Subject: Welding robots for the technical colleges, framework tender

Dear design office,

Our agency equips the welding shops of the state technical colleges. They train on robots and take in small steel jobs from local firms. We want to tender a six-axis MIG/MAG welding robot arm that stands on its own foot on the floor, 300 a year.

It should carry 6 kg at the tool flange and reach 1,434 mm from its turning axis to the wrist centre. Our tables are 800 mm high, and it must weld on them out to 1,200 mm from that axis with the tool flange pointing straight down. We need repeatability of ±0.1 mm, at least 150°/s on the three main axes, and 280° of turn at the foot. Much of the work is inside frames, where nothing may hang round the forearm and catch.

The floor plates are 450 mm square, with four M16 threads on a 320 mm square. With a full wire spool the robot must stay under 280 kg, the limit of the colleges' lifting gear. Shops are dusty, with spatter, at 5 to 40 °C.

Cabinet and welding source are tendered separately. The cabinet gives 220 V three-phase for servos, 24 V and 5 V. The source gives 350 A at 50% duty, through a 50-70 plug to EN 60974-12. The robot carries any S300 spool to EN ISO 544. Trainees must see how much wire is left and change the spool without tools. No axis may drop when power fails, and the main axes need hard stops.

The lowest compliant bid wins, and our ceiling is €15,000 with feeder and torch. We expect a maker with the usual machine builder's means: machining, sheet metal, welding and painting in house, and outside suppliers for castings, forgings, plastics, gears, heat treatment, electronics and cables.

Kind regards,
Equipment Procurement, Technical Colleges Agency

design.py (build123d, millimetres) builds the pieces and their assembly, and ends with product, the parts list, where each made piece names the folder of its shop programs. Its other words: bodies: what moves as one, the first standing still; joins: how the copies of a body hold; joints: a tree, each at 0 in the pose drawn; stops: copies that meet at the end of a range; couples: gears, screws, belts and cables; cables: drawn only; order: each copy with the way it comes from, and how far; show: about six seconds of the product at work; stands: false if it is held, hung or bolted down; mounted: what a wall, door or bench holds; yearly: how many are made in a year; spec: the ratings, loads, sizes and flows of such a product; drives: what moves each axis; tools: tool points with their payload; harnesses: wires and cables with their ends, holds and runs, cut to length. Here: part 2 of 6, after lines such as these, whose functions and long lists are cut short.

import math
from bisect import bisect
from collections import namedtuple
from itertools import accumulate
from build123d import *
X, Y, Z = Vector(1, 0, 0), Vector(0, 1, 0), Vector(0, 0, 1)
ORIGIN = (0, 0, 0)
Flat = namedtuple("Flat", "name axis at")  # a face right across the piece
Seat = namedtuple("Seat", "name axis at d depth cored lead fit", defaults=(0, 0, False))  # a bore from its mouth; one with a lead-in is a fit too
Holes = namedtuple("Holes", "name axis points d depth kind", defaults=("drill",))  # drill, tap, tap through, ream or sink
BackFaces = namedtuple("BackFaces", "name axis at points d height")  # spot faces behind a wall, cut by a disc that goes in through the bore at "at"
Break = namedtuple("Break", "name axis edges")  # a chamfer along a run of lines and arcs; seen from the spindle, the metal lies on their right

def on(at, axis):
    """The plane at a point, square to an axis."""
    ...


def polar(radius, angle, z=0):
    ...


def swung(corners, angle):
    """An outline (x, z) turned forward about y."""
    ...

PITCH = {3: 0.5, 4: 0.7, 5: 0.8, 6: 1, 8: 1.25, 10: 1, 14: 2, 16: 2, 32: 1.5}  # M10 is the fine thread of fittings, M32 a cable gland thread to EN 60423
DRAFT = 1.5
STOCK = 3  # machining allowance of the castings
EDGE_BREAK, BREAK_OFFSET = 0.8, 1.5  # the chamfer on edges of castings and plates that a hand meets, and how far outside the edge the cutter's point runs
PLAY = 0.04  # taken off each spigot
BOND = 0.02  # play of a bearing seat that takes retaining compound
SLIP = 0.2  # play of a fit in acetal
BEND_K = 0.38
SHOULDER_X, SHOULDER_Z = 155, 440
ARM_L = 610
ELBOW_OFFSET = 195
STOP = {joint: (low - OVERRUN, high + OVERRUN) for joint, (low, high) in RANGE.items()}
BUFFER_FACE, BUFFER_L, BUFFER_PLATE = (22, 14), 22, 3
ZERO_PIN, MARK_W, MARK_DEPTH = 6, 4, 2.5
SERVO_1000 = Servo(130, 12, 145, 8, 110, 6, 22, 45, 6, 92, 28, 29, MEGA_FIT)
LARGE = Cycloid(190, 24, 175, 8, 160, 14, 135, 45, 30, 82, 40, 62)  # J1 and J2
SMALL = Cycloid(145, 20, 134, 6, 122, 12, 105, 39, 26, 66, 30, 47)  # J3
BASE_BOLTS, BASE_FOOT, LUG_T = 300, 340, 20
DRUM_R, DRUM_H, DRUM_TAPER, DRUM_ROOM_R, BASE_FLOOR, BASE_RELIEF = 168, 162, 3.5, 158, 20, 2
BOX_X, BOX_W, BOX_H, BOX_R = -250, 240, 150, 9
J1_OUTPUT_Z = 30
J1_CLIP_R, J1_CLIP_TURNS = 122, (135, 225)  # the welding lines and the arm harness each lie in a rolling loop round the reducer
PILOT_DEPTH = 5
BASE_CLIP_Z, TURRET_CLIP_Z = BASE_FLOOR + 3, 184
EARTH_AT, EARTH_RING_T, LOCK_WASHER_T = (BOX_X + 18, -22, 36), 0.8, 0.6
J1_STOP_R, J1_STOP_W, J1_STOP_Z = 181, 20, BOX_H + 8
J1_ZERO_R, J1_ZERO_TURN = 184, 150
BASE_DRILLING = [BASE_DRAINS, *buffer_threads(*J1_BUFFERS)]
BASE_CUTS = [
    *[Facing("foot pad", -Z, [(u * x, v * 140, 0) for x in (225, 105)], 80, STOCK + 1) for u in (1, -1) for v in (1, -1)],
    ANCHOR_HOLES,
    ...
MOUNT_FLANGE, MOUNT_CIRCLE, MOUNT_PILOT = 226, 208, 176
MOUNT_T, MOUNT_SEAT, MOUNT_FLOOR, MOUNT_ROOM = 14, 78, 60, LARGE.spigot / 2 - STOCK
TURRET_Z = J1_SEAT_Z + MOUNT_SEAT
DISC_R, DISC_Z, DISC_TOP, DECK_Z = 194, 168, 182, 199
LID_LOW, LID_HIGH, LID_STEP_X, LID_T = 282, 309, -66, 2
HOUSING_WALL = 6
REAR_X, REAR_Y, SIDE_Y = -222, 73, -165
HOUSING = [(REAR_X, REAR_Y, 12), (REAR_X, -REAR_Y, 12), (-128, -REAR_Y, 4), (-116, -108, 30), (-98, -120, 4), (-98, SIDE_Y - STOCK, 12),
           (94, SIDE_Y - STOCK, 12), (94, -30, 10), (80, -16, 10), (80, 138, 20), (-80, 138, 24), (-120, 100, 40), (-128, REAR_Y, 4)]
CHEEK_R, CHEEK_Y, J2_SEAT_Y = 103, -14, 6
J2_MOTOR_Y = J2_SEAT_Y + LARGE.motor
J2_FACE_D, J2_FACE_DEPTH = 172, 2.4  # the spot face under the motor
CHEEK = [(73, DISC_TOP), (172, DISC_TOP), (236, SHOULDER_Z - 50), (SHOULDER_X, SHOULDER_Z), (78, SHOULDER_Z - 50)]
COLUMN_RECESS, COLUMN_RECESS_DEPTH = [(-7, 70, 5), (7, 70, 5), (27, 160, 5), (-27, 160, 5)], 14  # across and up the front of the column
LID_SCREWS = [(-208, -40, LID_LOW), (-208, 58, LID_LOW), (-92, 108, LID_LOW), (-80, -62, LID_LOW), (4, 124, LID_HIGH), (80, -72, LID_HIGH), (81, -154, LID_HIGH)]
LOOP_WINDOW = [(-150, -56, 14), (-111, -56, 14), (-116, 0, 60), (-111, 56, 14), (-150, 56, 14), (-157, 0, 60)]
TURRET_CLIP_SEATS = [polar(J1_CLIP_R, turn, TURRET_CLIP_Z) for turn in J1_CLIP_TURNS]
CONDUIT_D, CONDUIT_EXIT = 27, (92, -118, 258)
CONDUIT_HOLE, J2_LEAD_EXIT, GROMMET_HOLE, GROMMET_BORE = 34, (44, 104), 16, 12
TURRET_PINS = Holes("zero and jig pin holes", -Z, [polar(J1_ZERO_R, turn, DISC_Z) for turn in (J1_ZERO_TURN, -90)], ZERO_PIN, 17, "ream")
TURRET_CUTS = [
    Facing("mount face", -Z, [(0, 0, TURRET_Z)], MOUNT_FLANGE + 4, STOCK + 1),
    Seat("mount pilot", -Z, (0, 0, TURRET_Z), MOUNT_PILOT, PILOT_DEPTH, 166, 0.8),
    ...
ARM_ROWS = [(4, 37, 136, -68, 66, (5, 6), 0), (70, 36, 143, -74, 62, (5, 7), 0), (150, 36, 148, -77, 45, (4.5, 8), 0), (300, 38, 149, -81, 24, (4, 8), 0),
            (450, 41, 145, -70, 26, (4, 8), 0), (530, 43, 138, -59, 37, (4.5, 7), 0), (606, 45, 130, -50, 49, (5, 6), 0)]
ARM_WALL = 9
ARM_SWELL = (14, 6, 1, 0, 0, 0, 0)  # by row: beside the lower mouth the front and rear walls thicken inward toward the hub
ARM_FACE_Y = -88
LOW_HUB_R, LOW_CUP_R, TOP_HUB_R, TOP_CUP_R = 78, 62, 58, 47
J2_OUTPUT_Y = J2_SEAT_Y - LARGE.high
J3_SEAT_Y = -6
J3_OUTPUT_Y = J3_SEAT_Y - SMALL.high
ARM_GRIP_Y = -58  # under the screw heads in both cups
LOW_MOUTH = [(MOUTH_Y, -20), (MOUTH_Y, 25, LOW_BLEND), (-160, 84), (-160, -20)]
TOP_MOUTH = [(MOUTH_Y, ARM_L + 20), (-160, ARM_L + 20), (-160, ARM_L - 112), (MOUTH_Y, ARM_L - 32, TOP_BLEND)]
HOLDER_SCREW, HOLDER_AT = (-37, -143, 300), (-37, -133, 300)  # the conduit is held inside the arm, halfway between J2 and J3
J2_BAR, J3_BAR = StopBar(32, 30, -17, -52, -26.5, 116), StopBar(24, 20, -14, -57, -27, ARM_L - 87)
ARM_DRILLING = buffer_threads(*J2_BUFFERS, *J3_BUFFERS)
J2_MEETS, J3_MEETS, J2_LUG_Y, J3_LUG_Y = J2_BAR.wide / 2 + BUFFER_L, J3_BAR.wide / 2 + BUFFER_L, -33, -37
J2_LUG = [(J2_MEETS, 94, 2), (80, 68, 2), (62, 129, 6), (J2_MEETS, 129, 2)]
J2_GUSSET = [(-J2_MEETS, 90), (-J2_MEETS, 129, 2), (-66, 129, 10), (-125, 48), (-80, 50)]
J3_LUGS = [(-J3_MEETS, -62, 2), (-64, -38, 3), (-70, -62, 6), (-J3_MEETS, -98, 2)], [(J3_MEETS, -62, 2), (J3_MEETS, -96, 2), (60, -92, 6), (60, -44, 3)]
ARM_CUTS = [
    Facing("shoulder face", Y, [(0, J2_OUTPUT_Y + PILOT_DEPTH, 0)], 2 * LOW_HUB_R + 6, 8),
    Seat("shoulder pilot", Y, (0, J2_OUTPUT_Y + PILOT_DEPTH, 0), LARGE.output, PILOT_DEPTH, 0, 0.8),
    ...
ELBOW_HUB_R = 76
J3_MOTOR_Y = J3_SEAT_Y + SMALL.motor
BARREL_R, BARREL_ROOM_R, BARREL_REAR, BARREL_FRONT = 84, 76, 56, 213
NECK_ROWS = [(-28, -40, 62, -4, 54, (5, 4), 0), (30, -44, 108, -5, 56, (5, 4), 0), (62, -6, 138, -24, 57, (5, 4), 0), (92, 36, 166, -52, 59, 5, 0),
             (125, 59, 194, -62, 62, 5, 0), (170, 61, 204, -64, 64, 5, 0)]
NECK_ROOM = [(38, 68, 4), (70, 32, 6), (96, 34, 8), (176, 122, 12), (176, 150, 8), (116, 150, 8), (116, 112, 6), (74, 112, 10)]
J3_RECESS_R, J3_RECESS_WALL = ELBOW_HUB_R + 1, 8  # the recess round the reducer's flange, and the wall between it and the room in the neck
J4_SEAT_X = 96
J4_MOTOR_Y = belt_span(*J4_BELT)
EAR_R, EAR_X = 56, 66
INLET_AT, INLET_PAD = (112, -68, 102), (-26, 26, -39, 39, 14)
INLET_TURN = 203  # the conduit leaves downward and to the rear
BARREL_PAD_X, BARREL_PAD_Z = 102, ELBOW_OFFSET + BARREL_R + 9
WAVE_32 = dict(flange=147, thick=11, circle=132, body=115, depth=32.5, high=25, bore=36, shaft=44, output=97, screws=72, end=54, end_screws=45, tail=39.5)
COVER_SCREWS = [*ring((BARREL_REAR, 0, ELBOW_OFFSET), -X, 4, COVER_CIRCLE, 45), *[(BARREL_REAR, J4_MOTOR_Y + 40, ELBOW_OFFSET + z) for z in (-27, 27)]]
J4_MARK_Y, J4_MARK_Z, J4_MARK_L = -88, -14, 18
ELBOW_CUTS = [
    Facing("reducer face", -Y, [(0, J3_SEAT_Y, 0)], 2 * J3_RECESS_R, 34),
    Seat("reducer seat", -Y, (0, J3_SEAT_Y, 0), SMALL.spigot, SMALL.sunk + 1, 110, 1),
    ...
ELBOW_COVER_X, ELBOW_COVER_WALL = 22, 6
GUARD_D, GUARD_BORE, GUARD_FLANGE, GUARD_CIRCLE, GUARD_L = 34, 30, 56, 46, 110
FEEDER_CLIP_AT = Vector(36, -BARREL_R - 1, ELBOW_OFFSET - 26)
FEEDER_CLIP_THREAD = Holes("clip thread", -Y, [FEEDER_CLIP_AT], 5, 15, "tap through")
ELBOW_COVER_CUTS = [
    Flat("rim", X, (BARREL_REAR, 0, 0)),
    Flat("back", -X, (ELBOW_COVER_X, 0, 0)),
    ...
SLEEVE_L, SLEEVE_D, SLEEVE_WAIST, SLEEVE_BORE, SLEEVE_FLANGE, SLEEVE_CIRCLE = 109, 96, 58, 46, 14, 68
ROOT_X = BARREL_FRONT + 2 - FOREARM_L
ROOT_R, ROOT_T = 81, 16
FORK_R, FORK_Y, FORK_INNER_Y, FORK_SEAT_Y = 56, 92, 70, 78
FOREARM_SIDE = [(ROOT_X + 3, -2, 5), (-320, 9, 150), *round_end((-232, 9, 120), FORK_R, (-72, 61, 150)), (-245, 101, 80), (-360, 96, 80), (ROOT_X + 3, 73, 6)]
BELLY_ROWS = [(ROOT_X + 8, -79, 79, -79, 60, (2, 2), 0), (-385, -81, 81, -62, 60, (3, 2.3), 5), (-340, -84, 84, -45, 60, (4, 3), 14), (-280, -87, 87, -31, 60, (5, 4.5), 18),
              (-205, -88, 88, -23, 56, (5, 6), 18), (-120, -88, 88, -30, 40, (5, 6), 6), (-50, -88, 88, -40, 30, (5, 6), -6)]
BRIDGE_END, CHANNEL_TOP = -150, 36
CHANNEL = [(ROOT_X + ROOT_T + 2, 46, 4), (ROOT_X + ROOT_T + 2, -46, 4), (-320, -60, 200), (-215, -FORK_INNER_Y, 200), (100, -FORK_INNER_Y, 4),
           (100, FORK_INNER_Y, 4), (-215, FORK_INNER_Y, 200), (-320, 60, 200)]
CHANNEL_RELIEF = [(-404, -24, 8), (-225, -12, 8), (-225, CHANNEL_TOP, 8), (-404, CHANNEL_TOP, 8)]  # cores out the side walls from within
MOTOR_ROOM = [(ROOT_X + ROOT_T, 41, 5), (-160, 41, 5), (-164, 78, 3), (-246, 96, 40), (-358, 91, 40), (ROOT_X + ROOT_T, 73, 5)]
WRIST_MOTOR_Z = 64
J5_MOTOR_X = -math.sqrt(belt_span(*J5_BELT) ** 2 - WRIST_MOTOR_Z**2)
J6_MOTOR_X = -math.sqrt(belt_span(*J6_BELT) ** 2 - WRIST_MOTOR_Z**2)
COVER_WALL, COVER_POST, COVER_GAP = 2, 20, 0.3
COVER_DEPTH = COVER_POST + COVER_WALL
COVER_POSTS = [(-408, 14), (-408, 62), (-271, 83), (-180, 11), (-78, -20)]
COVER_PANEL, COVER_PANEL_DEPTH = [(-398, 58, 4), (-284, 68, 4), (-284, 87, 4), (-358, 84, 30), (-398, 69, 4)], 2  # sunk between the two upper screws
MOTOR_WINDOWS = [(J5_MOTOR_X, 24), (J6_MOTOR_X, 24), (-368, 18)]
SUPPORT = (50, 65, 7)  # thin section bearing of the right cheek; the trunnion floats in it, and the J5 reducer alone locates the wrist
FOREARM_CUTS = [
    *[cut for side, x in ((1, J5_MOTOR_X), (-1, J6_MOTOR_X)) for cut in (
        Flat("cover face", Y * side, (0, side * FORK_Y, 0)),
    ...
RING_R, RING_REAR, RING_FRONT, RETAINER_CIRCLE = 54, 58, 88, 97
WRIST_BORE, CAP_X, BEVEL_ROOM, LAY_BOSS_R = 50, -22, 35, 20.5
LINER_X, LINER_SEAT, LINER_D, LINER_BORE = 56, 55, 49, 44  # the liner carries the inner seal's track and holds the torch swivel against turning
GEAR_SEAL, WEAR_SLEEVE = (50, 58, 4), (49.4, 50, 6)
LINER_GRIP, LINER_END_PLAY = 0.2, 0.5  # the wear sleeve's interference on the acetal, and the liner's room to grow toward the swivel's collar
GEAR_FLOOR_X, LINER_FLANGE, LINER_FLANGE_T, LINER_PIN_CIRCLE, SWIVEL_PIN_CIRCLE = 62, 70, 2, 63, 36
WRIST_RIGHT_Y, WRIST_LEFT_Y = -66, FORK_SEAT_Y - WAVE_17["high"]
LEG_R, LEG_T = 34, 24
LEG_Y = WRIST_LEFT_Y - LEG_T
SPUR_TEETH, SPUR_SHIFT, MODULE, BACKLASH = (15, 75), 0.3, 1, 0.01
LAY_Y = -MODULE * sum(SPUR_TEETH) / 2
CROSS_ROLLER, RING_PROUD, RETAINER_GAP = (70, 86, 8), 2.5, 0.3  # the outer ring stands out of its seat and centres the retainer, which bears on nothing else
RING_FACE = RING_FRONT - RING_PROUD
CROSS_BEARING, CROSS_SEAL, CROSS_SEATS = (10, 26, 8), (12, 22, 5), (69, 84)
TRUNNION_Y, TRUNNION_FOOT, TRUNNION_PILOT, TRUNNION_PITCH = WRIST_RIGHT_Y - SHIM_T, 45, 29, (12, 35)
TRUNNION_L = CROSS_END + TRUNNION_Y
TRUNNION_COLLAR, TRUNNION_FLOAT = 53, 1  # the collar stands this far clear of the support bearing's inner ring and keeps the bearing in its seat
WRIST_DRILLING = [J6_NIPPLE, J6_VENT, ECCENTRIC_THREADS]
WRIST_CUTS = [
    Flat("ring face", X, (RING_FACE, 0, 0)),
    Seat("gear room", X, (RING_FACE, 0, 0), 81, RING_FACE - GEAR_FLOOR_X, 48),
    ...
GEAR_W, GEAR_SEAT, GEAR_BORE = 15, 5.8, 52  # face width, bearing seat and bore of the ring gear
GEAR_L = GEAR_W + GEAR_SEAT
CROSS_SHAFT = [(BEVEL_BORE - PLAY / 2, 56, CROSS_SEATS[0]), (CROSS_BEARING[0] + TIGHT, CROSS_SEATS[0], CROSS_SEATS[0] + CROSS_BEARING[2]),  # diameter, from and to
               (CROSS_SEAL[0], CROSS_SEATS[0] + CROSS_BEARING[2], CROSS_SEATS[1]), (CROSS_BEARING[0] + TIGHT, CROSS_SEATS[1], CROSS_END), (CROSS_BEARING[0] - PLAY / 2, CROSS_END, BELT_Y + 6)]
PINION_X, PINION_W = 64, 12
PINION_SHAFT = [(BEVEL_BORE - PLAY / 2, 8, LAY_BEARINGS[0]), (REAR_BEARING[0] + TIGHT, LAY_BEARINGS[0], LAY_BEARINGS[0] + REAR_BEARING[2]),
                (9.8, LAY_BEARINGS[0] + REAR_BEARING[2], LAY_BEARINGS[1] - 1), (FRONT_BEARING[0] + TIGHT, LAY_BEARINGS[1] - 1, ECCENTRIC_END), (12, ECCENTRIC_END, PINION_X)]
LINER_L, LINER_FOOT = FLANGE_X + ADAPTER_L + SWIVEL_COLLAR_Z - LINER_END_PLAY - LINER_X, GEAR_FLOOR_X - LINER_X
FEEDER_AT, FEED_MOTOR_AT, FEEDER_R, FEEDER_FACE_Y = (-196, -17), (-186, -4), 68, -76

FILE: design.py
FEEDER_FOOT_Z, PAD_T, COUPLING_L = -96, 6, 62
FEED_ROLLS = [(FEEDER_AT[0], 0, z) for z in (-20.1, 20.1)]
PRESSURE_STUD = (FEEDER_AT[0] - 54, -1, 54)
BRUSH_CAPS = [(-27, 0), (27, 0), (0, -27)]
FEEDER_SCREWS = [(x, y) for x in (-276, -124) for y in (-20, 46)]
FEEDER_BUSH_D, FEEDER_BUSH_T = 9, 3  # shoulder bushes keep the live feeder's screws off the bracket
BRACKET_T, BRACKET_L, SHELF_RIGHT, SHELF_LEFT = 6, 288, 34, 66  # with the forearm raised, the shelf passes beside the lower arm

# Spool: origin on the near face of the spool plate, z along the spindle toward the robot
SPOOL_AT, SPOOL_TILT = (-82, 184, 465), 17
SPOOL_D, SPOOL_W, SPOOL_BORE = 300, 103, 50.5  # EN ISO 544 spool S300, at its greatest width and least bore
SPOOL_PLATE, SPOOL_SHEET, SPOOL_CIRCLE = (126, 112), 5, 70
POST, POST_WALL, POST_X, POST_L = 40, 3, 24, 200
GUIDE_L, GUIDE_W, GUIDE_TURN, GUIDE_BEND, GUIDE_LEG, GUIDE_EYE = 245, 90, 154, 60, 108, 72
POST_FOOT, POST_FOOT_T = (116, 70), 8
HUB_D, HUB_SEAT, HUB_NUT_T, DRIVE_PIN_R, COIL_R = 50, -18, 8, 44.5, 131
SHELL_R, SHELL_DEPTH, SHELL_WALL, SHELL_GAP = 163, 63, 2, 0.5
SHELL_CIRCLE, SHELL_HOLE = 120, 104
WIRE_WINDOW, WIRE_WINDOW_TURN = (84, 35), GUIDE_TURN + 22  # a notch in both rims, which the wire clears from every turn of the coil
SHELL_SCATTER = 0.08  # a formed wall runs this much thicker
SPINDLE_END = -8 - 2 * SHELL_DEPTH - SHELL_GAP + SHELL_WALL
HUB_END = SPINDLE_END + 2.1


# Shapes that several pieces share


def corner_arcs(corners, inset=0):
    """Start, middle and end of each rounded corner (x, y, radius) of a counter-clockwise outline, moved inward by inset."""
    arcs = []
    for before, here, after in zip(corners[-1:] + corners[:-1], corners, corners[1:] + corners[:1]):
        at = Vector(*here[:2])
        into, out = (at - Vector(*before[:2])).normalized(), (Vector(*after[:2]) - at).normalized()
        turn = math.atan2(into.cross(out).Z, into.dot(out))
        inward, side = Z.cross(into + out).normalized(), math.copysign(1, turn)
        at += inward * (inset / math.cos(turn / 2))
        radius = max(here[2] - side * inset, 1) if len(here) > 2 else 0
        run = radius * math.tan(abs(turn) / 2)
        arcs.append((at - into * run, at + inward * (side * radius * (1 / math.cos(turn / 2) - 1)), at + out * run))
    return arcs


def outline_edges(corners, inset=0):
    arcs, edges = corner_arcs(corners, inset), []
    for (start, middle, end), following in zip(arcs, arcs[1:] + arcs[:1]):
        if (end - start).length > 1e-6:
            edges.append(Edge.make_three_point_arc(start, middle, end))
        if (following[0] - end).length > 1e-6:
            edges.append(Edge.make_line(end, following[0]))
    return edges


def outline(corners, inset=0):
    return Face(Wire(outline_edges(corners, inset)))


def prism(corners, plane, start, end, inset=0, draft=DRAFT):
    """An outline raised from start to end along the plane's normal; it narrows toward the end by its draft."""
    if not draft:
        return Solid.extrude(plane.offset(start) * outline(corners, inset), plane.z_dir * (end - start))
    return stepped(corners, plane, [(start, inset), (end, inset + abs(end - start) * math.tan(math.radians(draft)))])


def stepped(corners, plane, levels):
    """An outline raised through levels (height, inset)."""
    return Solid.make_loft([plane.offset(height) * outline(corners, inset).outer_wire() for height, inset in levels], ruled=True)


def parted(corners, plane, below, above, inset=0):
    """An outline raised to both sides of a parting plane, with draft on each."""
    slope = math.tan(math.radians(DRAFT))
    return stepped(corners, plane, [(-below, inset + below * slope), (0, inset), (above, inset + above * slope)])


def oblong(x0, x1, y0, y1, radius=None):
    return [(x, y, radius) if radius else (x, y) for x, y in ((x0, y0), (x1, y0), (x1, y1), (x0, y1))]


def turned(profile, plane=Plane.XY):
    """A half section (radius, height) revolved about the plane's normal."""
    return plane * Solid.revolve(Plane.XZ * outline(profile), 360, Axis.Z)


def rod(at, axis, d, length):
    return Solid.make_cylinder(d / 2, length, on(at, axis))


def drilled_depth(holes):
    """How deep the full diameter of the drill goes."""
    return holes.depth + {"tap": 2 * PITCH.get(holes.d, 0), "tap through": 4 * PITCH.get(holes.d, 0), "ream": 1}.get(holes.kind, 0)


def drill_size(holes):
    return round(holes.d - (PITCH[holes.d] if "tap" in holes.kind else 0.2 if holes.kind == "ream" else 0) + 1e-6, 1)


def hole_section(holes):
    r, core, deep = holes.d / 2, drill_size(holes) / 2, drilled_depth(holes)
    wide = holes.depth + (2 * PITCH[holes.d] if holes.kind == "tap through" else 0)
    point = 0 if holes.kind == "sink" else core * math.tan(math.radians(20))
    return [(0, 0), (r, 0), *([(r, -wide), (core, -wide)] if deep > wide else []), (core, -deep), (0, -deep - point)]


def rim_break(name, axis, at, radius, start=0, end=360, inside=False):
    """Breaks the rim of a round face or, inside, of a hole, between two angles."""
    return Break(name, axis, [Edge.make_circle(radius, on(at, axis if inside else -axis), start, end)])


def arc_axis(edge):
    """The axis that an arc turns about, right-handed."""
    return Axis(edge.arc_center, (edge @ 0 - edge.arc_center).cross(edge % 0))


def chips(cut):
    """What a chamfer takes off each edge, and where it runs out at the ends of an open run."""
    deep = EDGE_BREAK + BREAK_OFFSET
    cutter = lambda edge, t: Plane(origin=edge @ t + cut.axis.cross(edge % t) * BREAK_OFFSET, x_dir=cut.axis, z_dir=edge % t)
    wedge = lambda edge, t: cutter(edge, t) * outline([(-deep, 0), (1, 0), (1, deep + 1)])
    taken = [Solid.extrude(wedge(edge, 0), edge @ 1 - edge @ 0) if edge.geom_type == GeomType.LINE else
             Solid.revolve(wedge(edge, 0), math.degrees(edge.length / edge.radius), arc_axis(edge)) for edge in cut.edges]
    if not Wire(cut.edges).is_closed:
        taken += [Solid.revolve(wedge(edge, t), 90, Axis(cutter(edge, t).origin, cut.axis * side)) for edge, t, side in ((cut.edges[0], 0, -1), (cut.edges[-1], 1, 1))]
    return taken


def machine(cuts):
    """Takes the machined features out of the part that is being built."""
    for cut in cuts:
        if isinstance(cut, Flat):
            split(bisect_by=on(cut.at, cut.axis), keep=Keep.BOTTOM)
        elif isinstance(cut, Seat):
            r, lead = cut.d / 2, cut.lead
            mouth = [(r + lead, 0), (r, -lead)] if lead else [(r, 0)]
            add(turned([(0, 0), *mouth, (r, -cut.depth), (0, -cut.depth)], on(cut.at, cut.axis)), mode=Mode.SUBTRACT)
        elif isinstance(cut, BackFaces):
            add([rod(p, -cut.axis, cut.d, cut.height) for p in cut.points], mode=Mode.SUBTRACT)
        elif isinstance(cut, Break):
            add(chips(cut), mode=Mode.SUBTRACT)
        elif isinstance(cut, Holes):
            add([turned(hole_section(cut), on(p, cut.axis)) for p in cut.points], mode=Mode.SUBTRACT)
        else:
            floor = on(cut.path[0], cut.axis)
            path = [floor.to_local_coords(Vector(p)) for p in cut.path]
            with BuildSketch(floor, mode=Mode.PRIVATE) as band:
                Circle(cut.d / 2)
                for a, b in zip(path, path[1:]):
                    SlotCenterPoint((a + b) / 2, b, cut.d)
            extrude(band.sketch, cut.height, dir=cut.axis, mode=Mode.SUBTRACT)


def bend_radius(thickness):
    return thickness * (1.5 if thickness > 3 else 1)


def bend_allowance(angle, thickness):
    return math.radians(abs(angle)) * (bend_radius(thickness) + BEND_K * thickness)


def bend_centre(x, angle, thickness):
    return Vector(x - bend_allowance(angle, thickness) / 2, 0, thickness + bend_radius(thickness) if angle > 0 else -bend_radius(thickness))


def after_bend(x, angle, thickness):
    """Where the blank beyond a bend comes to lie."""
    hinge = bend_centre(x, angle, thickness)
    return Pos(hinge) * Rot(0, -angle, 0) * Pos(-hinge - X * bend_allowance(angle, thickness))


def folded(flat, thickness, bends):
    """The legs and bends of a blank that is folded across x; bends are (x, angle)."""
    blank, place, start, parts = Solid.extrude(flat, Z * thickness), Location(), -1000, []
    between = lambda x0, x1: (blank & Solid.make_box(x1 - x0, 2000, 100, Plane((x0, -1000, -50)))).solid()
    for x, angle in bends:
        half = bend_allowance(angle, thickness) / 2
        leg = between(start, x - half)
        hinge = bend_centre(x, angle, thickness)
        bend = Solid.revolve(leg.faces().filter_by(Axis.X).sort_by(Axis.X)[-1], abs(angle), Axis(hinge, Y * -math.copysign(1, angle)))
        parts += [place * leg, place * bend]
        place, start = place * after_bend(x, angle, thickness), x + half
    return [*parts, place * between(start, 1000)]


def section(x, y0, y1, z0, z1, n, mid, slope):
    """The outline of a sculpted body at x: y0 to y1 wide at the parting mid, z0 to z1 high, n its fullness above and below."""
    y, half, edges = (y0 + y1) / 2, (y1 - y0) / 2, []
    for high, power in zip((z1 - mid, z0 - mid), n):
        lean = min(slope * abs(high), 0.6 * half)
        turns = [k * math.pi / 400 for k in range(401)]
        rise = [abs(math.sin(t)) ** (2 / power) if 0 < k < 400 else 0 for k, t in enumerate(turns)]
        fine = [Vector(x, y + (half - lean * r) * math.copysign(abs(math.cos(t)) ** (2 / power), math.cos(t)), mid + high * r) for t, r in zip(turns, rise)]
        run = [0, *accumulate((b - a).length for a, b in zip(fine, fine[1:]))]
        spots = [(bisect(run, s := run[-1] * k / 16) - 1, s) for k in range(1, 16)]
        points = [fine[0], *(fine[i] + (fine[i + 1] - fine[i]) * ((s - run[i]) / (run[i + 1] - run[i])) for i, s in spots), fine[-1]]
        ways = [Vector(0, -lean, way * high).normalized() * (run[-1] / 16) for way in (1, -1)]
        edges.append(Edge.make_spline(points, ways, parameters=list(range(17)), scale=False))
    return Wire(edges)


def even(rows, count=16):
    """Rows at even steps, on curves through the given ones that never overshoot them."""
    flat = [(*r[:5], *(r[5] if isinstance(r[5], tuple) else (r[5], r[5])), r[6]) for r in rows]
    steps = [b[0] - a[0] for a, b in zip(flat, flat[1:])]
    rates = [[(v - u) / h for u, v in zip(a, b)] for a, b, h in zip(flat, flat[1:], steps)]
    slopes = [rates[0], *([2 * p * q / (p + q) if p * q > 0 else 0 for p, q in zip(a, b)] for a, b in zip(rates, rates[1:])), rates[-1]]
    out = []
    for i in range(count):
        s, k = i * sum(steps) / (count - 1), 0
        while k < len(steps) - 1 and s > steps[k]:
            s, k = s - steps[k], k + 1
        t, h = s / steps[k], steps[k]
        r = [(1 + 2 * t) * (1 - t) ** 2 * a + t * (1 - t) ** 2 * h * p + t * t * (3 - 2 * t) * b + t * t * (t - 1) * h * q
             for a, b, p, q in zip(flat[k], flat[k + 1], slopes[k], slopes[k + 1])]
        out.append((*r[:5], (r[5], r[6]), r[7]))
    return out


def sculpted(rows, plane, wall=0):
    """A smooth solid along the plane's x through rows (x, y0, y1, z0, z1, n, mid); with a wall, the room inside it."""
    rows = [(x, y0 + wall, y1 - wall, z0 + wall, z1 - wall, n, mid) for x, y0, y1, z0, z1, n, mid in rows]
    return Solid.make_loft([plane * section(*row, math.tan(math.radians(DRAFT + 1))) for row in even(rows)])


def tooth_flanks(teeth, shift=0, module=MODULE):
    """Radius and half angle of an involute tooth from root to tip; a bevel gear gives the teeth of its back cone."""
    pitch, pressure = module * teeth / 2, math.radians(20)
    base, root, tip = pitch * math.cos(pressure), pitch + module * (shift - 1.25), pitch + module * (shift + 1)
    involute = lambda r: math.tan(a := math.acos(min(base / r, 1))) - a
    half = (module * (math.pi / 2 + 2 * shift * math.tan(pressure)) - BACKLASH) / (2 * pitch) + involute(pitch)
    low = max(base, root)
    return [(r, half - involute(r)) for r in [root] * (root < base) + [low + (tip - low) * k / 6 for k in range(7)]]


def toothed(teeth, flank):
    """The corners of a whole wheel, from the (radius, half angle) of one flank."""
    tooth = [(r, -a) for r, a in flank] + flank[::-1]
    return [(r * math.cos(a + 2 * math.pi * k / teeth), r * math.sin(a + 2 * math.pi * k / teeth)) for k in range(teeth) for r, a in tooth]


# Castings: the outer body as it leaves the sand, the rooms that cores keep free, then the machining


def base_body():
    corner, waist = BASE_FOOT / 2, BASE_FOOT / 2 - 20
    lug = [(waist, 100, 10), (corner, 112, 10), (corner, corner, 14), (112, corner, 10), (100, waist, 10)]
    foot = [(*tuple(Vector(x, y).rotate(Axis.Z, 90 * k))[:2], r) for k in range(4) for x, y, r in lug]
    box = prism(oblong(BOX_X - STOCK - 2.5, -90, -BOX_W / 2 - 2, BOX_W / 2 + 2), Plane.XY, BASE_RELIEF, BOX_H)
    rib = Solid.make_loft([Plane.XY.offset(LUG_T - 2) * outline(oblong(112, 124, 100, corner - 5, 3)).outer_wire(),
                           Plane.XY.offset(80) * outline(oblong(114, 122, 100, 116, 3)).outer_wire()], ruled=True)
    with BuildPart() as base:
        add(turned([(0, BASE_RELIEF), (DRUM_R, BASE_RELIEF), (DRUM_R - DRUM_TAPER, DRUM_H + STOCK), (0, DRUM_H + STOCK)]))
        add(prism(foot, Plane.XY, BASE_RELIEF, LUG_T))
        with PolarLocations(0, 4):
            add(prism(oblong(113, corner - 1, 113, corner - 1, 13), Plane.XY, BASE_RELIEF, -STOCK, draft=10))
        add(box.fillet(BOX_R, box.edges().group_by(Axis.Z)[-1].filter_by(Axis.X)))
        add(prism(oblong(-J1_STOP_R - 12, 7 - DRUM_R, -J1_STOP_W / 2, J1_STOP_W / 2), Plane.XY, BOX_H - 1, DRUM_H + STOCK, -0.03, 1))  # shoulder between the J1 buffers
        for turn in range(0, 360, 90):
            add(rib.rotate(Axis.Z, turn) if turn % 180 == 0 else rib.mirror(Plane.YZ).rotate(Axis.Z, turn - 90))
    return base.part


def base_room():
    boss = J1_OUTPUT_Z + PILOT_DEPTH + STOCK
    with BuildPart() as room:
        add(turned([(0, boss), (73, boss, 2), (76, BASE_FLOOR, 6), (DRUM_ROOM_R + 2, BASE_FLOOR, 6), (DRUM_ROOM_R - 2, DRUM_H + 45), (0, DRUM_H + 45)]))
        add(prism(oblong(-BOX_W / 2 + 8, BOX_W / 2 - 8, BASE_FLOOR + 1, BOX_H - 8, 6), Plane.YZ, BOX_X + 15, -100, draft=0))
        window = prism(oblong(-BOX_W / 2 + 15, BOX_W / 2 - 15, BASE_FLOOR + 2, BOX_H - 18, 12), Plane.YZ, BOX_X - 10, BOX_X + 20, draft=0)
        add(window)
        for turn in J1_CLIP_TURNS:
            add(turned([(0, -8), (10, -8), (8, 0), (0, 0)], on(polar(J1_CLIP_R, turn, BASE_CLIP_Z), Z)), mode=Mode.SUBTRACT)
        add(turned([(0, 0), (12, 0), (9, 15), (0, 15)], on(polar(J1_ZERO_R, J1_ZERO_TURN, BOX_H), -Z)), mode=Mode.SUBTRACT)
        x, y, z = EARTH_AT
        add(prism(oblong(x - 2, x + 15, y - 10, y + 10, 3), Plane.XY, BASE_FLOOR, z + 9), mode=Mode.SUBTRACT)  # earth lug
    return room.part


def base_breaks():
    foot = BOX_W / 2 + 2
    top = foot - (BOX_H - BASE_RELIEF) * math.tan(math.radians(DRAFT))
    face = [(-foot, BASE_RELIEF), (foot, BASE_RELIEF), (top, BOX_H, BOX_R), (-top, BOX_H, BOX_R)]
    return [rim_break("rim", Z, (0, 0, DRUM_H), DRUM_R - DRUM_TAPER, -173, 173),
            rim_break("pin hole", Z, polar(J1_ZERO_R, J1_ZERO_TURN, BOX_H), ZERO_PIN / 2, inside=True),
            Break("panel face", -X, [Plane.YZ.offset(BOX_X) * edge for edge in outline_edges(face)])]


def make_base():
    with BuildPart() as base:
        add(base_body())
        add(base_room(), mode=Mode.SUBTRACT)
        machine(BASE_DRILLING + BASE_CUTS + base_breaks())
    return base.part


def above_lid():
    """All that lies above the stepped rim of the turret's housing."""
    rise = LID_HIGH - LID_LOW
    return prism([(-300, LID_LOW), (LID_STEP_X, LID_LOW, 2 * LID_T), (LID_STEP_X + rise, LID_HIGH, LID_T), (200, LID_HIGH), (200, 400), (-300, 400)], Plane.XZ, -250, 250, draft=0)


def turret_body():
    shoulder = Plane(origin=(SHOULDER_X, 0, SHOULDER_Z), x_dir=-Z, z_dir=Y)
    housing = prism(HOUSING, Plane.XY, DISC_Z, LID_HIGH + 5, -1, 1.1).cut(above_lid())
    taper = prism([(CHEEK_Y - 2, DISC_TOP), (J2_MOTOR_Y + 2, DISC_TOP), (J2_MOTOR_Y - 4, SHOULDER_Z), (CHEEK_Y + 4, SHOULDER_Z)], Plane.YZ, 0, 300, draft=0)
    column = (prism(CHEEK, Plane.XZ, -120, 50, draft=0) & taper).solid()
    column = column.fillet(10, [e for e in column.edges() if e.length > 200 and e.center().X > 190])
    cheek, slant = on((SHOULDER_X, 0, SHOULDER_Z), -Y), math.radians(180 - STOP["J1"][1])
    inner, outer = J1_STOP_R - BUFFER_FACE[0] / 2, J1_STOP_R + BUFFER_FACE[0] / 2
    with BuildPart() as turret:
        add(turned([(0, TURRET_Z - STOCK), (113, TURRET_Z - STOCK), (113.6, DISC_Z), (DISC_R, DISC_Z), (DISC_R - 0.5, DISC_TOP + 1, 4), (168, DISC_TOP + 2, 4), (163, DECK_Z, 6), (0, DECK_Z)]))
        add(housing)
        add(column)
        add(turned([(0, CHEEK_Y - STOCK), (CHEEK_R, CHEEK_Y - STOCK), (CHEEK_R - 2, J2_MOTOR_Y - 2, 10), (84, J2_MOTOR_Y + STOCK), (0, J2_MOTOR_Y + STOCK)], shoulder))
        for foot, top, height in ((oblong(58, 74, 70, 152, 4), oblong(62, 70, 70, 122, 3), 420),  # shield behind the J2 motor
                                  (oblong(126, 144, 70, 108, 4), oblong(131, 139, 70, 84, 3), 345),
                                  (oblong(128, 146, -84, 0, 4), oblong(133, 141, -10, 0, 3), 330)):
            add(Solid.make_loft([Plane.XY.offset(DISC_TOP) * outline(foot).outer_wire(), Plane.XY.offset(height) * outline(top).outer_wire()], ruled=True))
        add(prism([(x, side * (x * math.tan(slant) - (J1_STOP_W / 2 + BUFFER_L) / math.cos(slant)), 2)
                   for x, side in ((inner, -1), (outer, -1), (outer, 1), (inner, 1))], Plane.XY, DISC_Z + 2, TURRET_Z))  # J1 stop lug
        for side, angle in zip((-1, 1), STOP["J2"]):
            add(prism(swung([(side * x, z, r) for x, z, r in J2_LUG][::side], angle), cheek, 6, -J2_LUG_Y, draft=0))
        add(prism(swung(J2_GUSSET, STOP["J2"][0]), cheek, -12, 10, draft=0))
    return turret.part


def turret_room():
    with BuildPart() as room:
        add(prism(HOUSING, Plane.XY, DECK_Z - 1, LID_HIGH + 6, HOUSING_WALL + 1, 1.1))
        add(prism(oblong(REAR_X + 12, -150, -REAR_Y + 12, REAR_Y - 12, 8), Plane.XY, DECK_Z + 2, DISC_Z + 8).cut(rod(ORIGIN, Z, 330, 300)))
        add([rod((x, y, DISC_Z), Z, 18, 170) for x, y, z in LID_SCREWS], mode=Mode.SUBTRACT)
        add(prism(oblong(-48, 90, 122, 160, 6), Plane.XY, DISC_Z, 280, draft=0), mode=Mode.SUBTRACT)  # behind the spool post
        add(prism(oblong(56, 90, 78, 160, 4), Plane.XY, DISC_Z, 330, draft=0), mode=Mode.SUBTRACT)  # foot of the shield
        add(rod((0, 0, TURRET_Z - 30), Z, 168, DECK_Z - TURRET_Z + 32) & prism(oblong(-90, 71, -90, 90), Plane.XY, 0, 300, draft=0))
        add(rod((0, 0, TURRET_Z - 30), Z, 168, 40))
        add(prism([(-72, 208, 8), (60, 208, 8), (60, 280, 8), (-30, 286, 8), (-72, 256, 8)], Plane.XZ, 140, -SIDE_Y + 8, draft=0))
        add(rod(CONDUIT_EXIT, X, CONDUIT_HOLE, 30).moved(Pos(-22, 0, 0)))
        add(prism(LOOP_WINDOW, Plane.XY, DISC_Z + 4, DECK_Z + 4, draft=0))
    return room.part


def turret_recesses():
    """The cable room under the disc and the hollow of the column, both open downward, and the recess in the column's front."""
    (x0, z0), (x1, z1) = CHEEK[1:3]
    front = on((x0, (CHEEK_Y + J2_MOTOR_Y) / 2, z0), Vector(z1 - z0, 0, x0 - x1).normalized())
    cable_room = turned([(114, DISC_Z - 1), (157, DISC_Z - 1), (156, DECK_Z - 8, 5), (115, DECK_Z - 8, 3)])
    bosses = [turned([(0, 0), (9, 0), (10, 10), (0, 10)], on(at, Z)) for at in TURRET_CLIP_SEATS]
    hollow = prism([(120, DISC_Z + 4), (132, DISC_Z + 4), (134, DECK_Z + 4, 4), (168, DECK_Z + 4, 6), (208, 335, 8), (SHOULDER_X, 328, 60), (84, 350, 6), (82, DECK_Z + 6, 6), (118, DECK_Z + 6, 4)],
                   Plane.XZ, -J2_MOTOR_Y + 10, -CHEEK_Y - 10, draft=0)
    return cable_room.cut(*bosses), hollow.cut(prism(COLUMN_RECESS, front, 0, -COLUMN_RECESS_DEPTH - 8, -8, 10)), prism(COLUMN_RECESS, front, 2, -COLUMN_RECESS_DEPTH, 0, 10)


def grease_room(reducer, plane):
    """The cored room behind a cycloidal reducer; the plane lies on its seat and looks toward the motor."""
    r = reducer.spigot / 2 - STOCK
    return turned([(0, -60), (reducer.flange / 2 - STOCK, -60), (reducer.flange / 2 - STOCK, -STOCK), (r, -STOCK), (r - 1, reducer.motor - 22, 10), (0, reducer.motor - 22)], plane)


def turret_breaks():
    return [rim_break("cheek", -Y, (SHOULDER_X, CHEEK_Y, SHOULDER_Z), CHEEK_R, -170, 25),
            rim_break("motor face", Y, (SHOULDER_X, J2_MOTOR_Y + J2_FACE_DEPTH, SHOULDER_Z), J2_FACE_D / 2, -178, 138, inside=True),
            *[rim_break("pin hole", -Z, p, ZERO_PIN / 2, inside=True) for p in TURRET_PINS.points]]


def make_turret():
    with BuildPart() as turret:
        add(turret_body())
        for room in (turret_room(), *turret_recesses(), grease_room(LARGE, on((SHOULDER_X, J2_SEAT_Y, SHOULDER_Z), Y))):
            add(room, mode=Mode.SUBTRACT)
        machine(TURRET_CUTS + turret_breaks())
    return turret.part


ARM_PLANE = Plane(origin=ORIGIN, x_dir=Z, z_dir=X)
ARM_HUBS = ((0, J2_OUTPUT_Y, LOW_HUB_R, LOW_CUP_R), (ARM_L, J3_OUTPUT_Y, TOP_HUB_R, TOP_CUP_R))


def lower_arm_body():
    with BuildPart() as arm:
        add(sculpted(ARM_ROWS, ARM_PLANE))
        for mouth in (LOW_MOUTH, TOP_MOUTH):
            add(stepped(mouth, Plane.YZ, [(-100, -3), (0.2, 0), (100, -3)]), mode=Mode.SUBTRACT)
        for z, face, hub, cup in ARM_HUBS:
            inner = face + PILOT_DEPTH + STOCK
            add(turned([(0, ARM_FACE_Y - 2), (hub - 1, ARM_FACE_Y, 5), (hub, inner), (0, inner)], Plane(origin=(0, 0, z), x_dir=Z * (1 if z else -1), z_dir=Y)))
        for bar in (J2_BAR, J3_BAR):
            add(parted(oblong(-48, bar.face, bar.z - bar.long / 2, bar.z + bar.long / 2, 2), Plane.YZ, bar.wide / 2, bar.wide / 2))
    return arm.part


def lower_arm_room():
    floor = ARM_GRIP_Y - 2
    rows = [(z, inner, outer, rear + swell, front - swell, *form) for (z, inner, outer, rear, front, *form), swell in zip(ARM_ROWS, ARM_SWELL)]
    with BuildPart() as room:
        add(sculpted(rows, ARM_PLANE, ARM_WALL))
        for z, face, hub, cup in ARM_HUBS:
            add(rod((0, floor - 6, z), Y, 2 * hub - 4, 60), mode=Mode.SUBTRACT)
            add(turned([(0, -190), (cup + 3, -190), (cup, floor, 4), (0, floor)], Plane(origin=(0, 0, z), x_dir=Z * (1 if z else -1), z_dir=Y)))
        add(prism([(floor + 5, -30), (floor + 5, 76), (floor - 12, 72, 4), (floor - 4, -30, 2)], Plane.YZ, -4, 4, draft=0), mode=Mode.SUBTRACT)  # rib between the screws
        add(turned([(0, 0), (11, 0), (14, 9), (0, 9)], on(HOLDER_AT, -Y)), mode=Mode.SUBTRACT)
        for y, start, end in ((J2_BAR.back, LOW_CUP_R + 9, J2_BAR.z + 26), (J3_BAR.back, J3_BAR.z - 20, ARM_L - TOP_CUP_R - 6)):  # the wall is thicker behind the stop bars
            add(prism(oblong(-26, 24, start, end, 8), Plane.XZ, 36, -y, draft=10), mode=Mode.SUBTRACT)
    return room.part


def make_lower_arm():
    with BuildPart() as arm:
        add(lower_arm_body())
        add(lower_arm_room(), mode=Mode.SUBTRACT)
        machine(ARM_CUTS + ARM_DRILLING)
    return arm.part


BARREL = Plane(origin=(0, 0, ELBOW_OFFSET), x_dir=Z, z_dir=X)


def teardrop(x, inset=0):
    """The outline round the barrel and the J4 motor's ear."""
    large, small = BARREL_R - inset, EAR_R - inset
    lean = math.asin((large - small) / J4_MOTOR_Y)
    at = lambda y, r, side: Vector(x, y + r * math.sin(lean), ELBOW_OFFSET + side * r * math.cos(lean))
    return Wire([Edge.make_three_point_arc(at(0, large, 1), (x, -large, ELBOW_OFFSET), at(0, large, -1)),
                 Edge.make_line(at(0, large, -1), at(J4_MOTOR_Y, small, -1)),
                 Edge.make_three_point_arc(at(J4_MOTOR_Y, small, -1), (x, J4_MOTOR_Y + small, ELBOW_OFFSET), at(J4_MOTOR_Y, small, 1)),
                 Edge.make_line(at(J4_MOTOR_Y, small, 1), at(0, large, 1))])


def elbow_housing_body():
    rear, front = BARREL_REAR - STOCK - 2, BARREL_FRONT + STOCK
    ear = Solid.extrude(Face(teardrop(rear - 6, 1)), X * 30) & prism([(rear + 0.1, 20), (EAR_X + 6, 20), (EAR_X + 2, 180), (rear + 3, 180)], Plane.XY, 0, 400, draft=0)
    inlet = Plane(on((INLET_AT[0], 0, INLET_AT[2]), -Y).location * Rot(0, 0, INLET_TURN))
    with BuildPart() as elbow:
        add(turned([(0, rear), (BARREL_R, rear), (BARREL_R - 1, front), (0, front)], BARREL))
        add(sculpted(NECK_ROWS, Plane(origin=ORIGIN, x_dir=Z, z_dir=Y)))
        add(turned([(0, J3_SEAT_Y - STOCK), (ELBOW_HUB_R - 0.3, J3_SEAT_Y - STOCK), (ELBOW_HUB_R, 0.2), (ELBOW_HUB_R - 1.5, J3_MOTOR_Y + STOCK, 12), (0, J3_MOTOR_Y + STOCK)], Plane(origin=ORIGIN, x_dir=-X, z_dir=Y)))
        add(ear)
        add(prism(oblong(*INLET_PAD), inlet, 1, STOCK - INLET_AT[1]))
        add(parted(oblong(BARREL_PAD_X - 10, BARREL_PAD_X + 10, ELBOW_OFFSET + 60, BARREL_PAD_Z, 3), Plane.XZ, 38, 38))
        add(parted([(-86, 46, 7), (-52, 10, 5), (-8, 60, 5), (-50, 76, 7)], Plane.XZ, 52, 3))  # root of the rear stop lug
        for lug, angle in zip(J3_LUGS, STOP["J3"]):
            add(parted(swung(lug, -angle), Plane.XZ, 20, -J3_LUG_Y, -0.4))
        add(parted(oblong(-14, 14, -98, -60, 5), Plane.XZ, 26, 5))  # zero lug
        add(parted(oblong(152, 172, 98, 122, 3), Plane.XZ, 62, 62))  # clamping blocks
        add(prism(oblong(BARREL_FRONT - J4_MARK_L, front, ELBOW_OFFSET + J4_MARK_Z - 8, ELBOW_OFFSET + J4_MARK_Z + 8, 3), Plane.XZ, BARREL_ROOM_R + 2, -J4_MARK_Y))
    return elbow.part


def elbow_housing_room():
    web = WAVE_32["body"] / 2 - STOCK
    backing = J3_RECESS_R + J3_RECESS_WALL
    with BuildPart() as room:
        add(turned([(0, 10), (70, 10), (70, J4_SEAT_X - STOCK), (web, J4_SEAT_X - STOCK), (web, J4_SEAT_X + 14), (BARREL_ROOM_R, J4_SEAT_X + 14, 3),
                    (BARREL_ROOM_R, BARREL_FRONT + 45), (0, BARREL_FRONT + 45)], BARREL))
        add(prism(NECK_ROOM, Plane.XZ, -46, 40, draft=0) & prism([(8, 28), (50, 28), (50, 160), (-44, 160), (-44, 100), (-12, 66)], Plane.YZ, 0, 300, draft=0))
        add(turned([(0, -30), (backing + 1, -30), (backing, J3_RECESS_WALL, J3_RECESS_WALL), (0, J3_RECESS_WALL)], on((0, J3_SEAT_Y, 0), Y)), mode=Mode.SUBTRACT)
    return room.part


def elbow_breaks():
    barrel, below, tip, above = teardrop(EAR_X, 1).edges()
    inlet = on(INLET_AT, Y).location * Rot(0, 0, -INLET_TURN)
    return [rim_break("front rim", X, (BARREL_FRONT, 0, ELBOW_OFFSET), BARREL_R - 1, -181, 162),
            rim_break("cover face", -X, (BARREL_REAR, 0, ELBOW_OFFSET), BARREL_R, 72, 228),
            *[rim_break("reducer face", -Y, (0, J3_SEAT_Y, 0), ELBOW_HUB_R, *turns) for turns in ((28, 76), (104, 198))],  # on each side of the zero lug
            Break("inlet face", -Y, [inlet * edge for edge in outline_edges(oblong(*INLET_PAD), -INLET_AT[1] * math.tan(math.radians(DRAFT)))]),
            Break("ear", X, [Edge.make_line(above @ 0.2, tip @ 1), Edge.make_three_point_arc(tip @ 1, tip @ 0.5, tip @ 0), Edge.make_line(tip @ 0, below @ 0.8)])]


def make_elbow_housing():
    with BuildPart() as elbow:
        add(elbow_housing_body())
        add(elbow_housing_room(), mode=Mode.SUBTRACT)
        add(grease_room(SMALL, on((0, J3_SEAT_Y, 0), Y)), mode=Mode.SUBTRACT)
        machine(ELBOW_CUTS + elbow_breaks())
    return elbow.part

def elbow_cover_body():
    back, rim = ELBOW_COVER_X - 2, BARREL_REAR + 2
    shell = Solid.make_loft([teardrop(back), teardrop(rim, 0.9)], ruled=True)
    room = Solid.make_loft([teardrop(ELBOW_COVER_X + ELBOW_COVER_WALL, 7), teardrop(rim + 1, 6)], ruled=True)
    with BuildPart() as cover:
        add(shell)
        add(prism(oblong(-38, 38, ELBOW_OFFSET + 60, BARREL_PAD_Z, 3), Plane.YZ, back, ELBOW_COVER_X + 20))
        add(prism(oblong(FEEDER_CLIP_AT.Y - STOCK, -70, FEEDER_CLIP_AT.Z - 9, FEEDER_CLIP_AT.Z + 9, 3), Plane.YZ, back, FEEDER_CLIP_AT.X + 10))
        add(room.fillet(3, room.edges().group_by(Axis.X)[0]), mode=Mode.SUBTRACT)
        for p in map(Vector, COVER_SCREWS):
            outward = p - Vector(p.X, J4_MOTOR_Y if p.Y > BARREL_R else max(p.Y - 14, 0), ELBOW_OFFSET)
            add(prism(oblong(-6.5, 20, -8, 8, 7), Plane(origin=p, x_dir=outward, z_dir=X), ELBOW_COVER_X + 2 - p.X, 2) & Solid.extrude(Face(teardrop(back, 3)), X * 50))
    return cover.part


def make_elbow_cover():
    with BuildPart() as cover:
        add(elbow_cover_body())
        machine([*ELBOW_COVER_CUTS, FEEDER_CLIP_THREAD])
    return cover.part


def forearm_body():
    with BuildPart() as forearm:
        add(parted(FOREARM_SIDE, Plane.XZ, FORK_Y + STOCK, FORK_Y + STOCK, -2))
        add(sculpted(BELLY_ROWS, Plane.XY))
        add(turned([(0, ROOT_X - STOCK), (ROOT_R, ROOT_X - STOCK), (ROOT_R, ROOT_X + 12, 3), (0, ROOT_X + 14)], Plane(origin=ORIGIN, x_dir=Z, z_dir=X)))
        add(prism(oblong(ROOT_X - STOCK, ROOT_X + J4_MARK_L - STOCK, J4_MARK_Z - 8, J4_MARK_Z + 14, 3), Plane.XZ, 74, -J4_MARK_Y))
    return forearm.part


def forearm_channel():
    """The way of the torch cable under the arch, and the gap of the fork."""
    side = [(ROOT_X, -130), (120, -130), (120, 130), (BRIDGE_END - 12, 130), (BRIDGE_END, CHANNEL_TOP, 8), (ROOT_X, CHANNEL_TOP)]
    relief = prism(CHANNEL_RELIEF, Plane.XZ, 1 - FORK_INNER_Y, FORK_INNER_Y - 1, draft=0)
    rims = relief.edges().group_by(Axis.Y)
    with BuildPart() as channel:
        add(prism(CHANNEL, Plane.XY, -120, 120, draft=0))
        add(prism(side, Plane.XZ, -100, 100, draft=0), mode=Mode.INTERSECT)
        add(relief.fillet(5, rims[0] + rims[-1]))
        add(turned([(0, WRIST_LEFT_Y + 4), (42, WRIST_LEFT_Y + 4, 3), (48, FORK_INNER_Y + 1), (0, FORK_INNER_Y + 1)], on(ORIGIN, Y)), mode=Mode.SUBTRACT)
        add(turned([(0, 1.5 - WRIST_RIGHT_Y), (42, 1.5 - WRIST_RIGHT_Y), (48, FORK_INNER_Y + 1), (0, FORK_INNER_Y + 1)], on(ORIGIN, -Y)), mode=Mode.SUBTRACT)
        add(rod((0, -FORK_Y, 0), Y, 54, 2 * FORK_Y))
    return channel.part


def forearm_pocket(side):
    """The hollow of one cheek, under its cover."""
    motor = J5_MOTOR_X if side > 0 else J6_MOTOR_X
    level = lambda y: -side * y
    with BuildPart() as pocket:
        add(prism([(x, z, max(r, 18)) for x, z, r in FOREARM_SIDE], Plane.XZ, level(FORK_Y + STOCK + 1), level(FORK_SEAT_Y - 2), 6.5, 3))
        add(turned([(0, 60), (41, 60), (40, FORK_SEAT_Y + 2), (0, FORK_SEAT_Y + 2)], on(ORIGIN, Y * side)), mode=Mode.SUBTRACT)
        add(prism(oblong(motor - 34, motor + 34, 0, 110), Plane.XZ, level(60), level(FORK_SEAT_Y + 2), 0, 3), mode=Mode.SUBTRACT)
        for x, z in COVER_POSTS:
            add(turned([(0, 60), (14, 60), (12, FORK_Y + 10), (0, FORK_Y + 10)], on((x, 0, z), Y * side)), mode=Mode.SUBTRACT)
    return pocket.part


def forearm_motor_room():
    with BuildPart() as room:
        add(prism(MOTOR_ROOM, Plane.XZ, 2 - FORK_INNER_Y, FORK_INNER_Y - 2, draft=0))
        for x, half in MOTOR_WINDOWS:
            add(prism(oblong(x - half, x + half, WRIST_MOTOR_Z - 22, WRIST_MOTOR_Z + half - 2, 4), Plane.XZ, -FORK_SEAT_Y - 3, FORK_SEAT_Y + 3, draft=0))
    return room.part


def make_forearm():
    with BuildPart() as forearm:
        add(forearm_body())
        for room in (forearm_channel(), forearm_pocket(1), forearm_pocket(-1), forearm_motor_room()):
            add(room, mode=Mode.SUBTRACT)
        machine(FOREARM_CUTS)
    return forearm.part


def forearm_cover_form(side, wall=0, skirt=-COVER_GAP):
    """The outside of a forearm cover, or with its wall the inside; z = 0 is the forearm's side."""
    edge, panel = ([(x, -side * z, r) for x, z, r in corners[::-side]] for corners in (FOREARM_SIDE, COVER_PANEL))
    top = COVER_DEPTH - wall
    form = stepped([(x, z, max(r, 12)) for x, z, r in edge], Plane.XY, [(z, 2 + wall + 0.07 * z) for z in (-skirt, top)])
    sunk = stepped(panel, Plane.XY, [(top + z, -z - 0.4 * wall) for z in (-COVER_PANEL_DEPTH, 1)])
    return form.fillet(7 - wall, form.edges().group_by(Axis.Z)[-1]).cut(sunk)


def forearm_cover_holes(side):
    return Holes("screw holes", Z, [(x, -side * z, COVER_DEPTH) for x, z in COVER_POSTS], 5, COVER_WALL + 2)


def forearm_cover(side):
    with BuildPart() as cover:
        add(forearm_cover_form(side))
        add(forearm_cover_form(side, COVER_WALL), mode=Mode.SUBTRACT)
        machine([forearm_cover_holes(side)])
    return cover.part


def make_right_cover():
    return forearm_cover(-1)


def make_left_cover():
    return forearm_cover(1)


def wrist_body_body():
    along = Plane(origin=ORIGIN, x_dir=Y, z_dir=X)
    inner, outer, root = LEG_Y - STOCK - 0.5, WRIST_LEFT_Y + STOCK + 0.5, RING_REAR + 12
    leg = stepped([(-50, inner, 4), (root, inner, 4), (root, 40, 4), (30, outer, 20), (-50, outer, 4)], Plane.XY, [(-40, 1.5), (0, 0), (40, 1.5)])
    leg &= prism([(root, LEG_R), (-LEG_R, LEG_R, LEG_R - 1), (-LEG_R - 1, 0), (-LEG_R, -LEG_R, LEG_R - 1), (root, -LEG_R)], Plane.XZ, -70, 0, draft=0)
    with BuildPart() as wrist:
        add(turned([(0, RING_REAR - 6), (RING_R, RING_REAR, 4), (RING_R, RING_FACE + 2), (0, RING_FACE + 2)], along))
        add(turned([(0, CAP_X - 2), (LAY_BOSS_R, CAP_X - 2), (LAY_BOSS_R, 82, 9), (0, 84)], on((0, LAY_Y, 0), X)))  # round the lay shaft
        add(turned([(0, WRIST_RIGHT_Y - 2), (TRUNNION_FOOT / 2, WRIST_RIGHT_Y - 2), (TRUNNION_FOOT / 2 - 0.5, LAY_Y + 3, 4), (0, LAY_Y + 4)], on(ORIGIN, Y)))
        add(leg)
    return wrist.part


def wrist_body_room():
    return rod((RING_REAR - 20, 0, 0), X, WRIST_BORE, 80)


def make_wrist_body():
    with BuildPart() as wrist:
        add(wrist_body_body())
        add(wrist_body_room(), mode=Mode.SUBTRACT)
        machine(WRIST_CUTS + WRIST_DRILLING)
    return wrist.part


# Turned pieces: half sections (radius, z), counter-clockwise


def chamfered(profile, size=0.5):
    """A half section with its outside corners broken."""
    out = []
    for before, here, after in zip(*[map(lambda p: Vector(*p), row) for row in (profile[-1:] + profile[:-1], profile, profile[1:] + profile[:1])]):
        into, onward = here - before, after - here
        if here.X > 0 and into.normalized().cross(onward.normalized()).Z > 0.95 and min(into.length, onward.length) > 1.9 * size:
            out += [tuple(here - into.normalized() * size)[:2], tuple(here + onward.normalized() * size)[:2]]
        else:
            out.append((here.X, here.Y))
    return out


def shaft_section(steps):
    return chamfered([(0, steps[0][1]), *[(d / 2, z) for d, *ends in steps for z in ends], (0, steps[-1][2])], 0.3)


def tip_diameter(teeth, shift):
    return MODULE * (teeth + 2 + 2 * shift)


MOUNT_SECTION = chamfered([
    (LARGE.spigot / 2, 0), (LARGE.flange / 2, 0), (LARGE.flange / 2, MOUNT_SEAT - MOUNT_T), (MOUNT_FLANGE / 2 - 1, MOUNT_SEAT - MOUNT_T),
    (MOUNT_FLANGE / 2, MOUNT_SEAT - MOUNT_T + 0.5), (MOUNT_FLANGE / 2, MOUNT_SEAT),
    ((MOUNT_PILOT - 3 * PLAY) / 2, MOUNT_SEAT), ((MOUNT_PILOT - 3 * PLAY) / 2, LARGE.motor), (SERVO_1000.pilot / 2, LARGE.motor), (SERVO_1000.pilot / 2, LARGE.motor - 7),
    (LARGE.seal / 2, LARGE.motor - 7), (LARGE.seal / 2, LARGE.motor - 17), (LARGE.seal / 2 - 4, LARGE.motor - 17), (LARGE.seal / 2 - 4, MOUNT_FLOOR + 1),
    (LARGE.seal / 2 - 4, MOUNT_FLOOR), (MOUNT_ROOM - 4, MOUNT_FLOOR), (MOUNT_ROOM - 2, MOUNT_FLOOR - 2), (MOUNT_ROOM - 0.6, LARGE.sunk + 2), (MOUNT_ROOM - 0.6, LARGE.sunk + 1),
    (LARGE.spigot / 2, LARGE.sunk + 1)], 0.8)
SLEEVE_SECTION = chamfered([
    (SLEEVE_BORE / 2, -2.5), (27 - PLAY / 2, -2.5), (27 - PLAY / 2, 0), (SLEEVE_D / 2, 0), (SLEEVE_D / 2, SLEEVE_FLANGE), (SLEEVE_WAIST / 2, SLEEVE_FLANGE),
    (SLEEVE_WAIST / 2, SLEEVE_L - SLEEVE_FLANGE), ((SLEEVE_D - PLAY) / 2, SLEEVE_L - SLEEVE_FLANGE), ((SLEEVE_D - PLAY) / 2, SLEEVE_L), (SLEEVE_BORE / 2, SLEEVE_L)])
GUARD_SECTION = chamfered([(GUARD_BORE / 2 + 2, -3), (GUARD_FLANGE / 2, -3), (GUARD_FLANGE / 2, 0), (GUARD_D / 2, 0), (GUARD_D / 2, GUARD_L), (GUARD_BORE / 2, GUARD_L), (GUARD_BORE / 2, 1)])
TRUNNION_R, TRUNNION_BORE_R, TRUNNION_WEB = (SUPPORT[0] - PLAY / 2) / 2, (CROSS_BEARING[1] + BOND) / 2, [z + TRUNNION_Y for z in CROSS_SHAFT[2][1:]]
TRUNNION_JOURNAL = FORK_SEAT_Y + TRUNNION_FLOAT + TRUNNION_Y
TRUNNION_SECTION = chamfered([
    (TRUNNION_BORE_R, -3.5), ((TRUNNION_PILOT - PLAY / 2) / 2, -3.5), ((TRUNNION_PILOT - PLAY / 2) / 2, 0), (TRUNNION_R, 0), (TRUNNION_R, TRUNNION_JOURNAL),
    (TRUNNION_COLLAR / 2, TRUNNION_JOURNAL), (TRUNNION_COLLAR / 2, TRUNNION_L), (TRUNNION_BORE_R, TRUNNION_L),
    (TRUNNION_BORE_R, TRUNNION_WEB[1]), (CROSS_SEAL[1] / 2, TRUNNION_WEB[1]), (CROSS_SEAL[1] / 2, TRUNNION_WEB[0]), (TRUNNION_BORE_R, TRUNNION_WEB[0])], 0.4)
PINION_STEPS = [*PINION_SHAFT, (tip_diameter(SPUR_TEETH[0], SPUR_SHIFT), PINION_X, PINION_X + PINION_W)]
GEAR_SEAT_R = (CROSS_ROLLER[0] - PLAY / 2) / 2
GEAR_TIP_R = tip_diameter(SPUR_TEETH[1], -SPUR_SHIFT) / 2
GEAR_SECTION = chamfered([(GEAR_SEAL[1] / 2, 0), (GEAR_TIP_R, 0), (GEAR_TIP_R, GEAR_W), (GEAR_SEAT_R, GEAR_W), (GEAR_SEAT_R, GEAR_L), (GEAR_BORE / 2, GEAR_L),
                          (GEAR_BORE / 2, GEAR_SEAL[2]), (GEAR_SEAL[1] / 2, GEAR_SEAL[2])])
LINER_FOOT_D, LINER_TRACK_R, LINER_TRACK_Z = LINER_SEAT - SLIP / 2, (WEAR_SLEEVE[0] + LINER_GRIP) / 2, LINER_FOOT + LINER_FLANGE_T
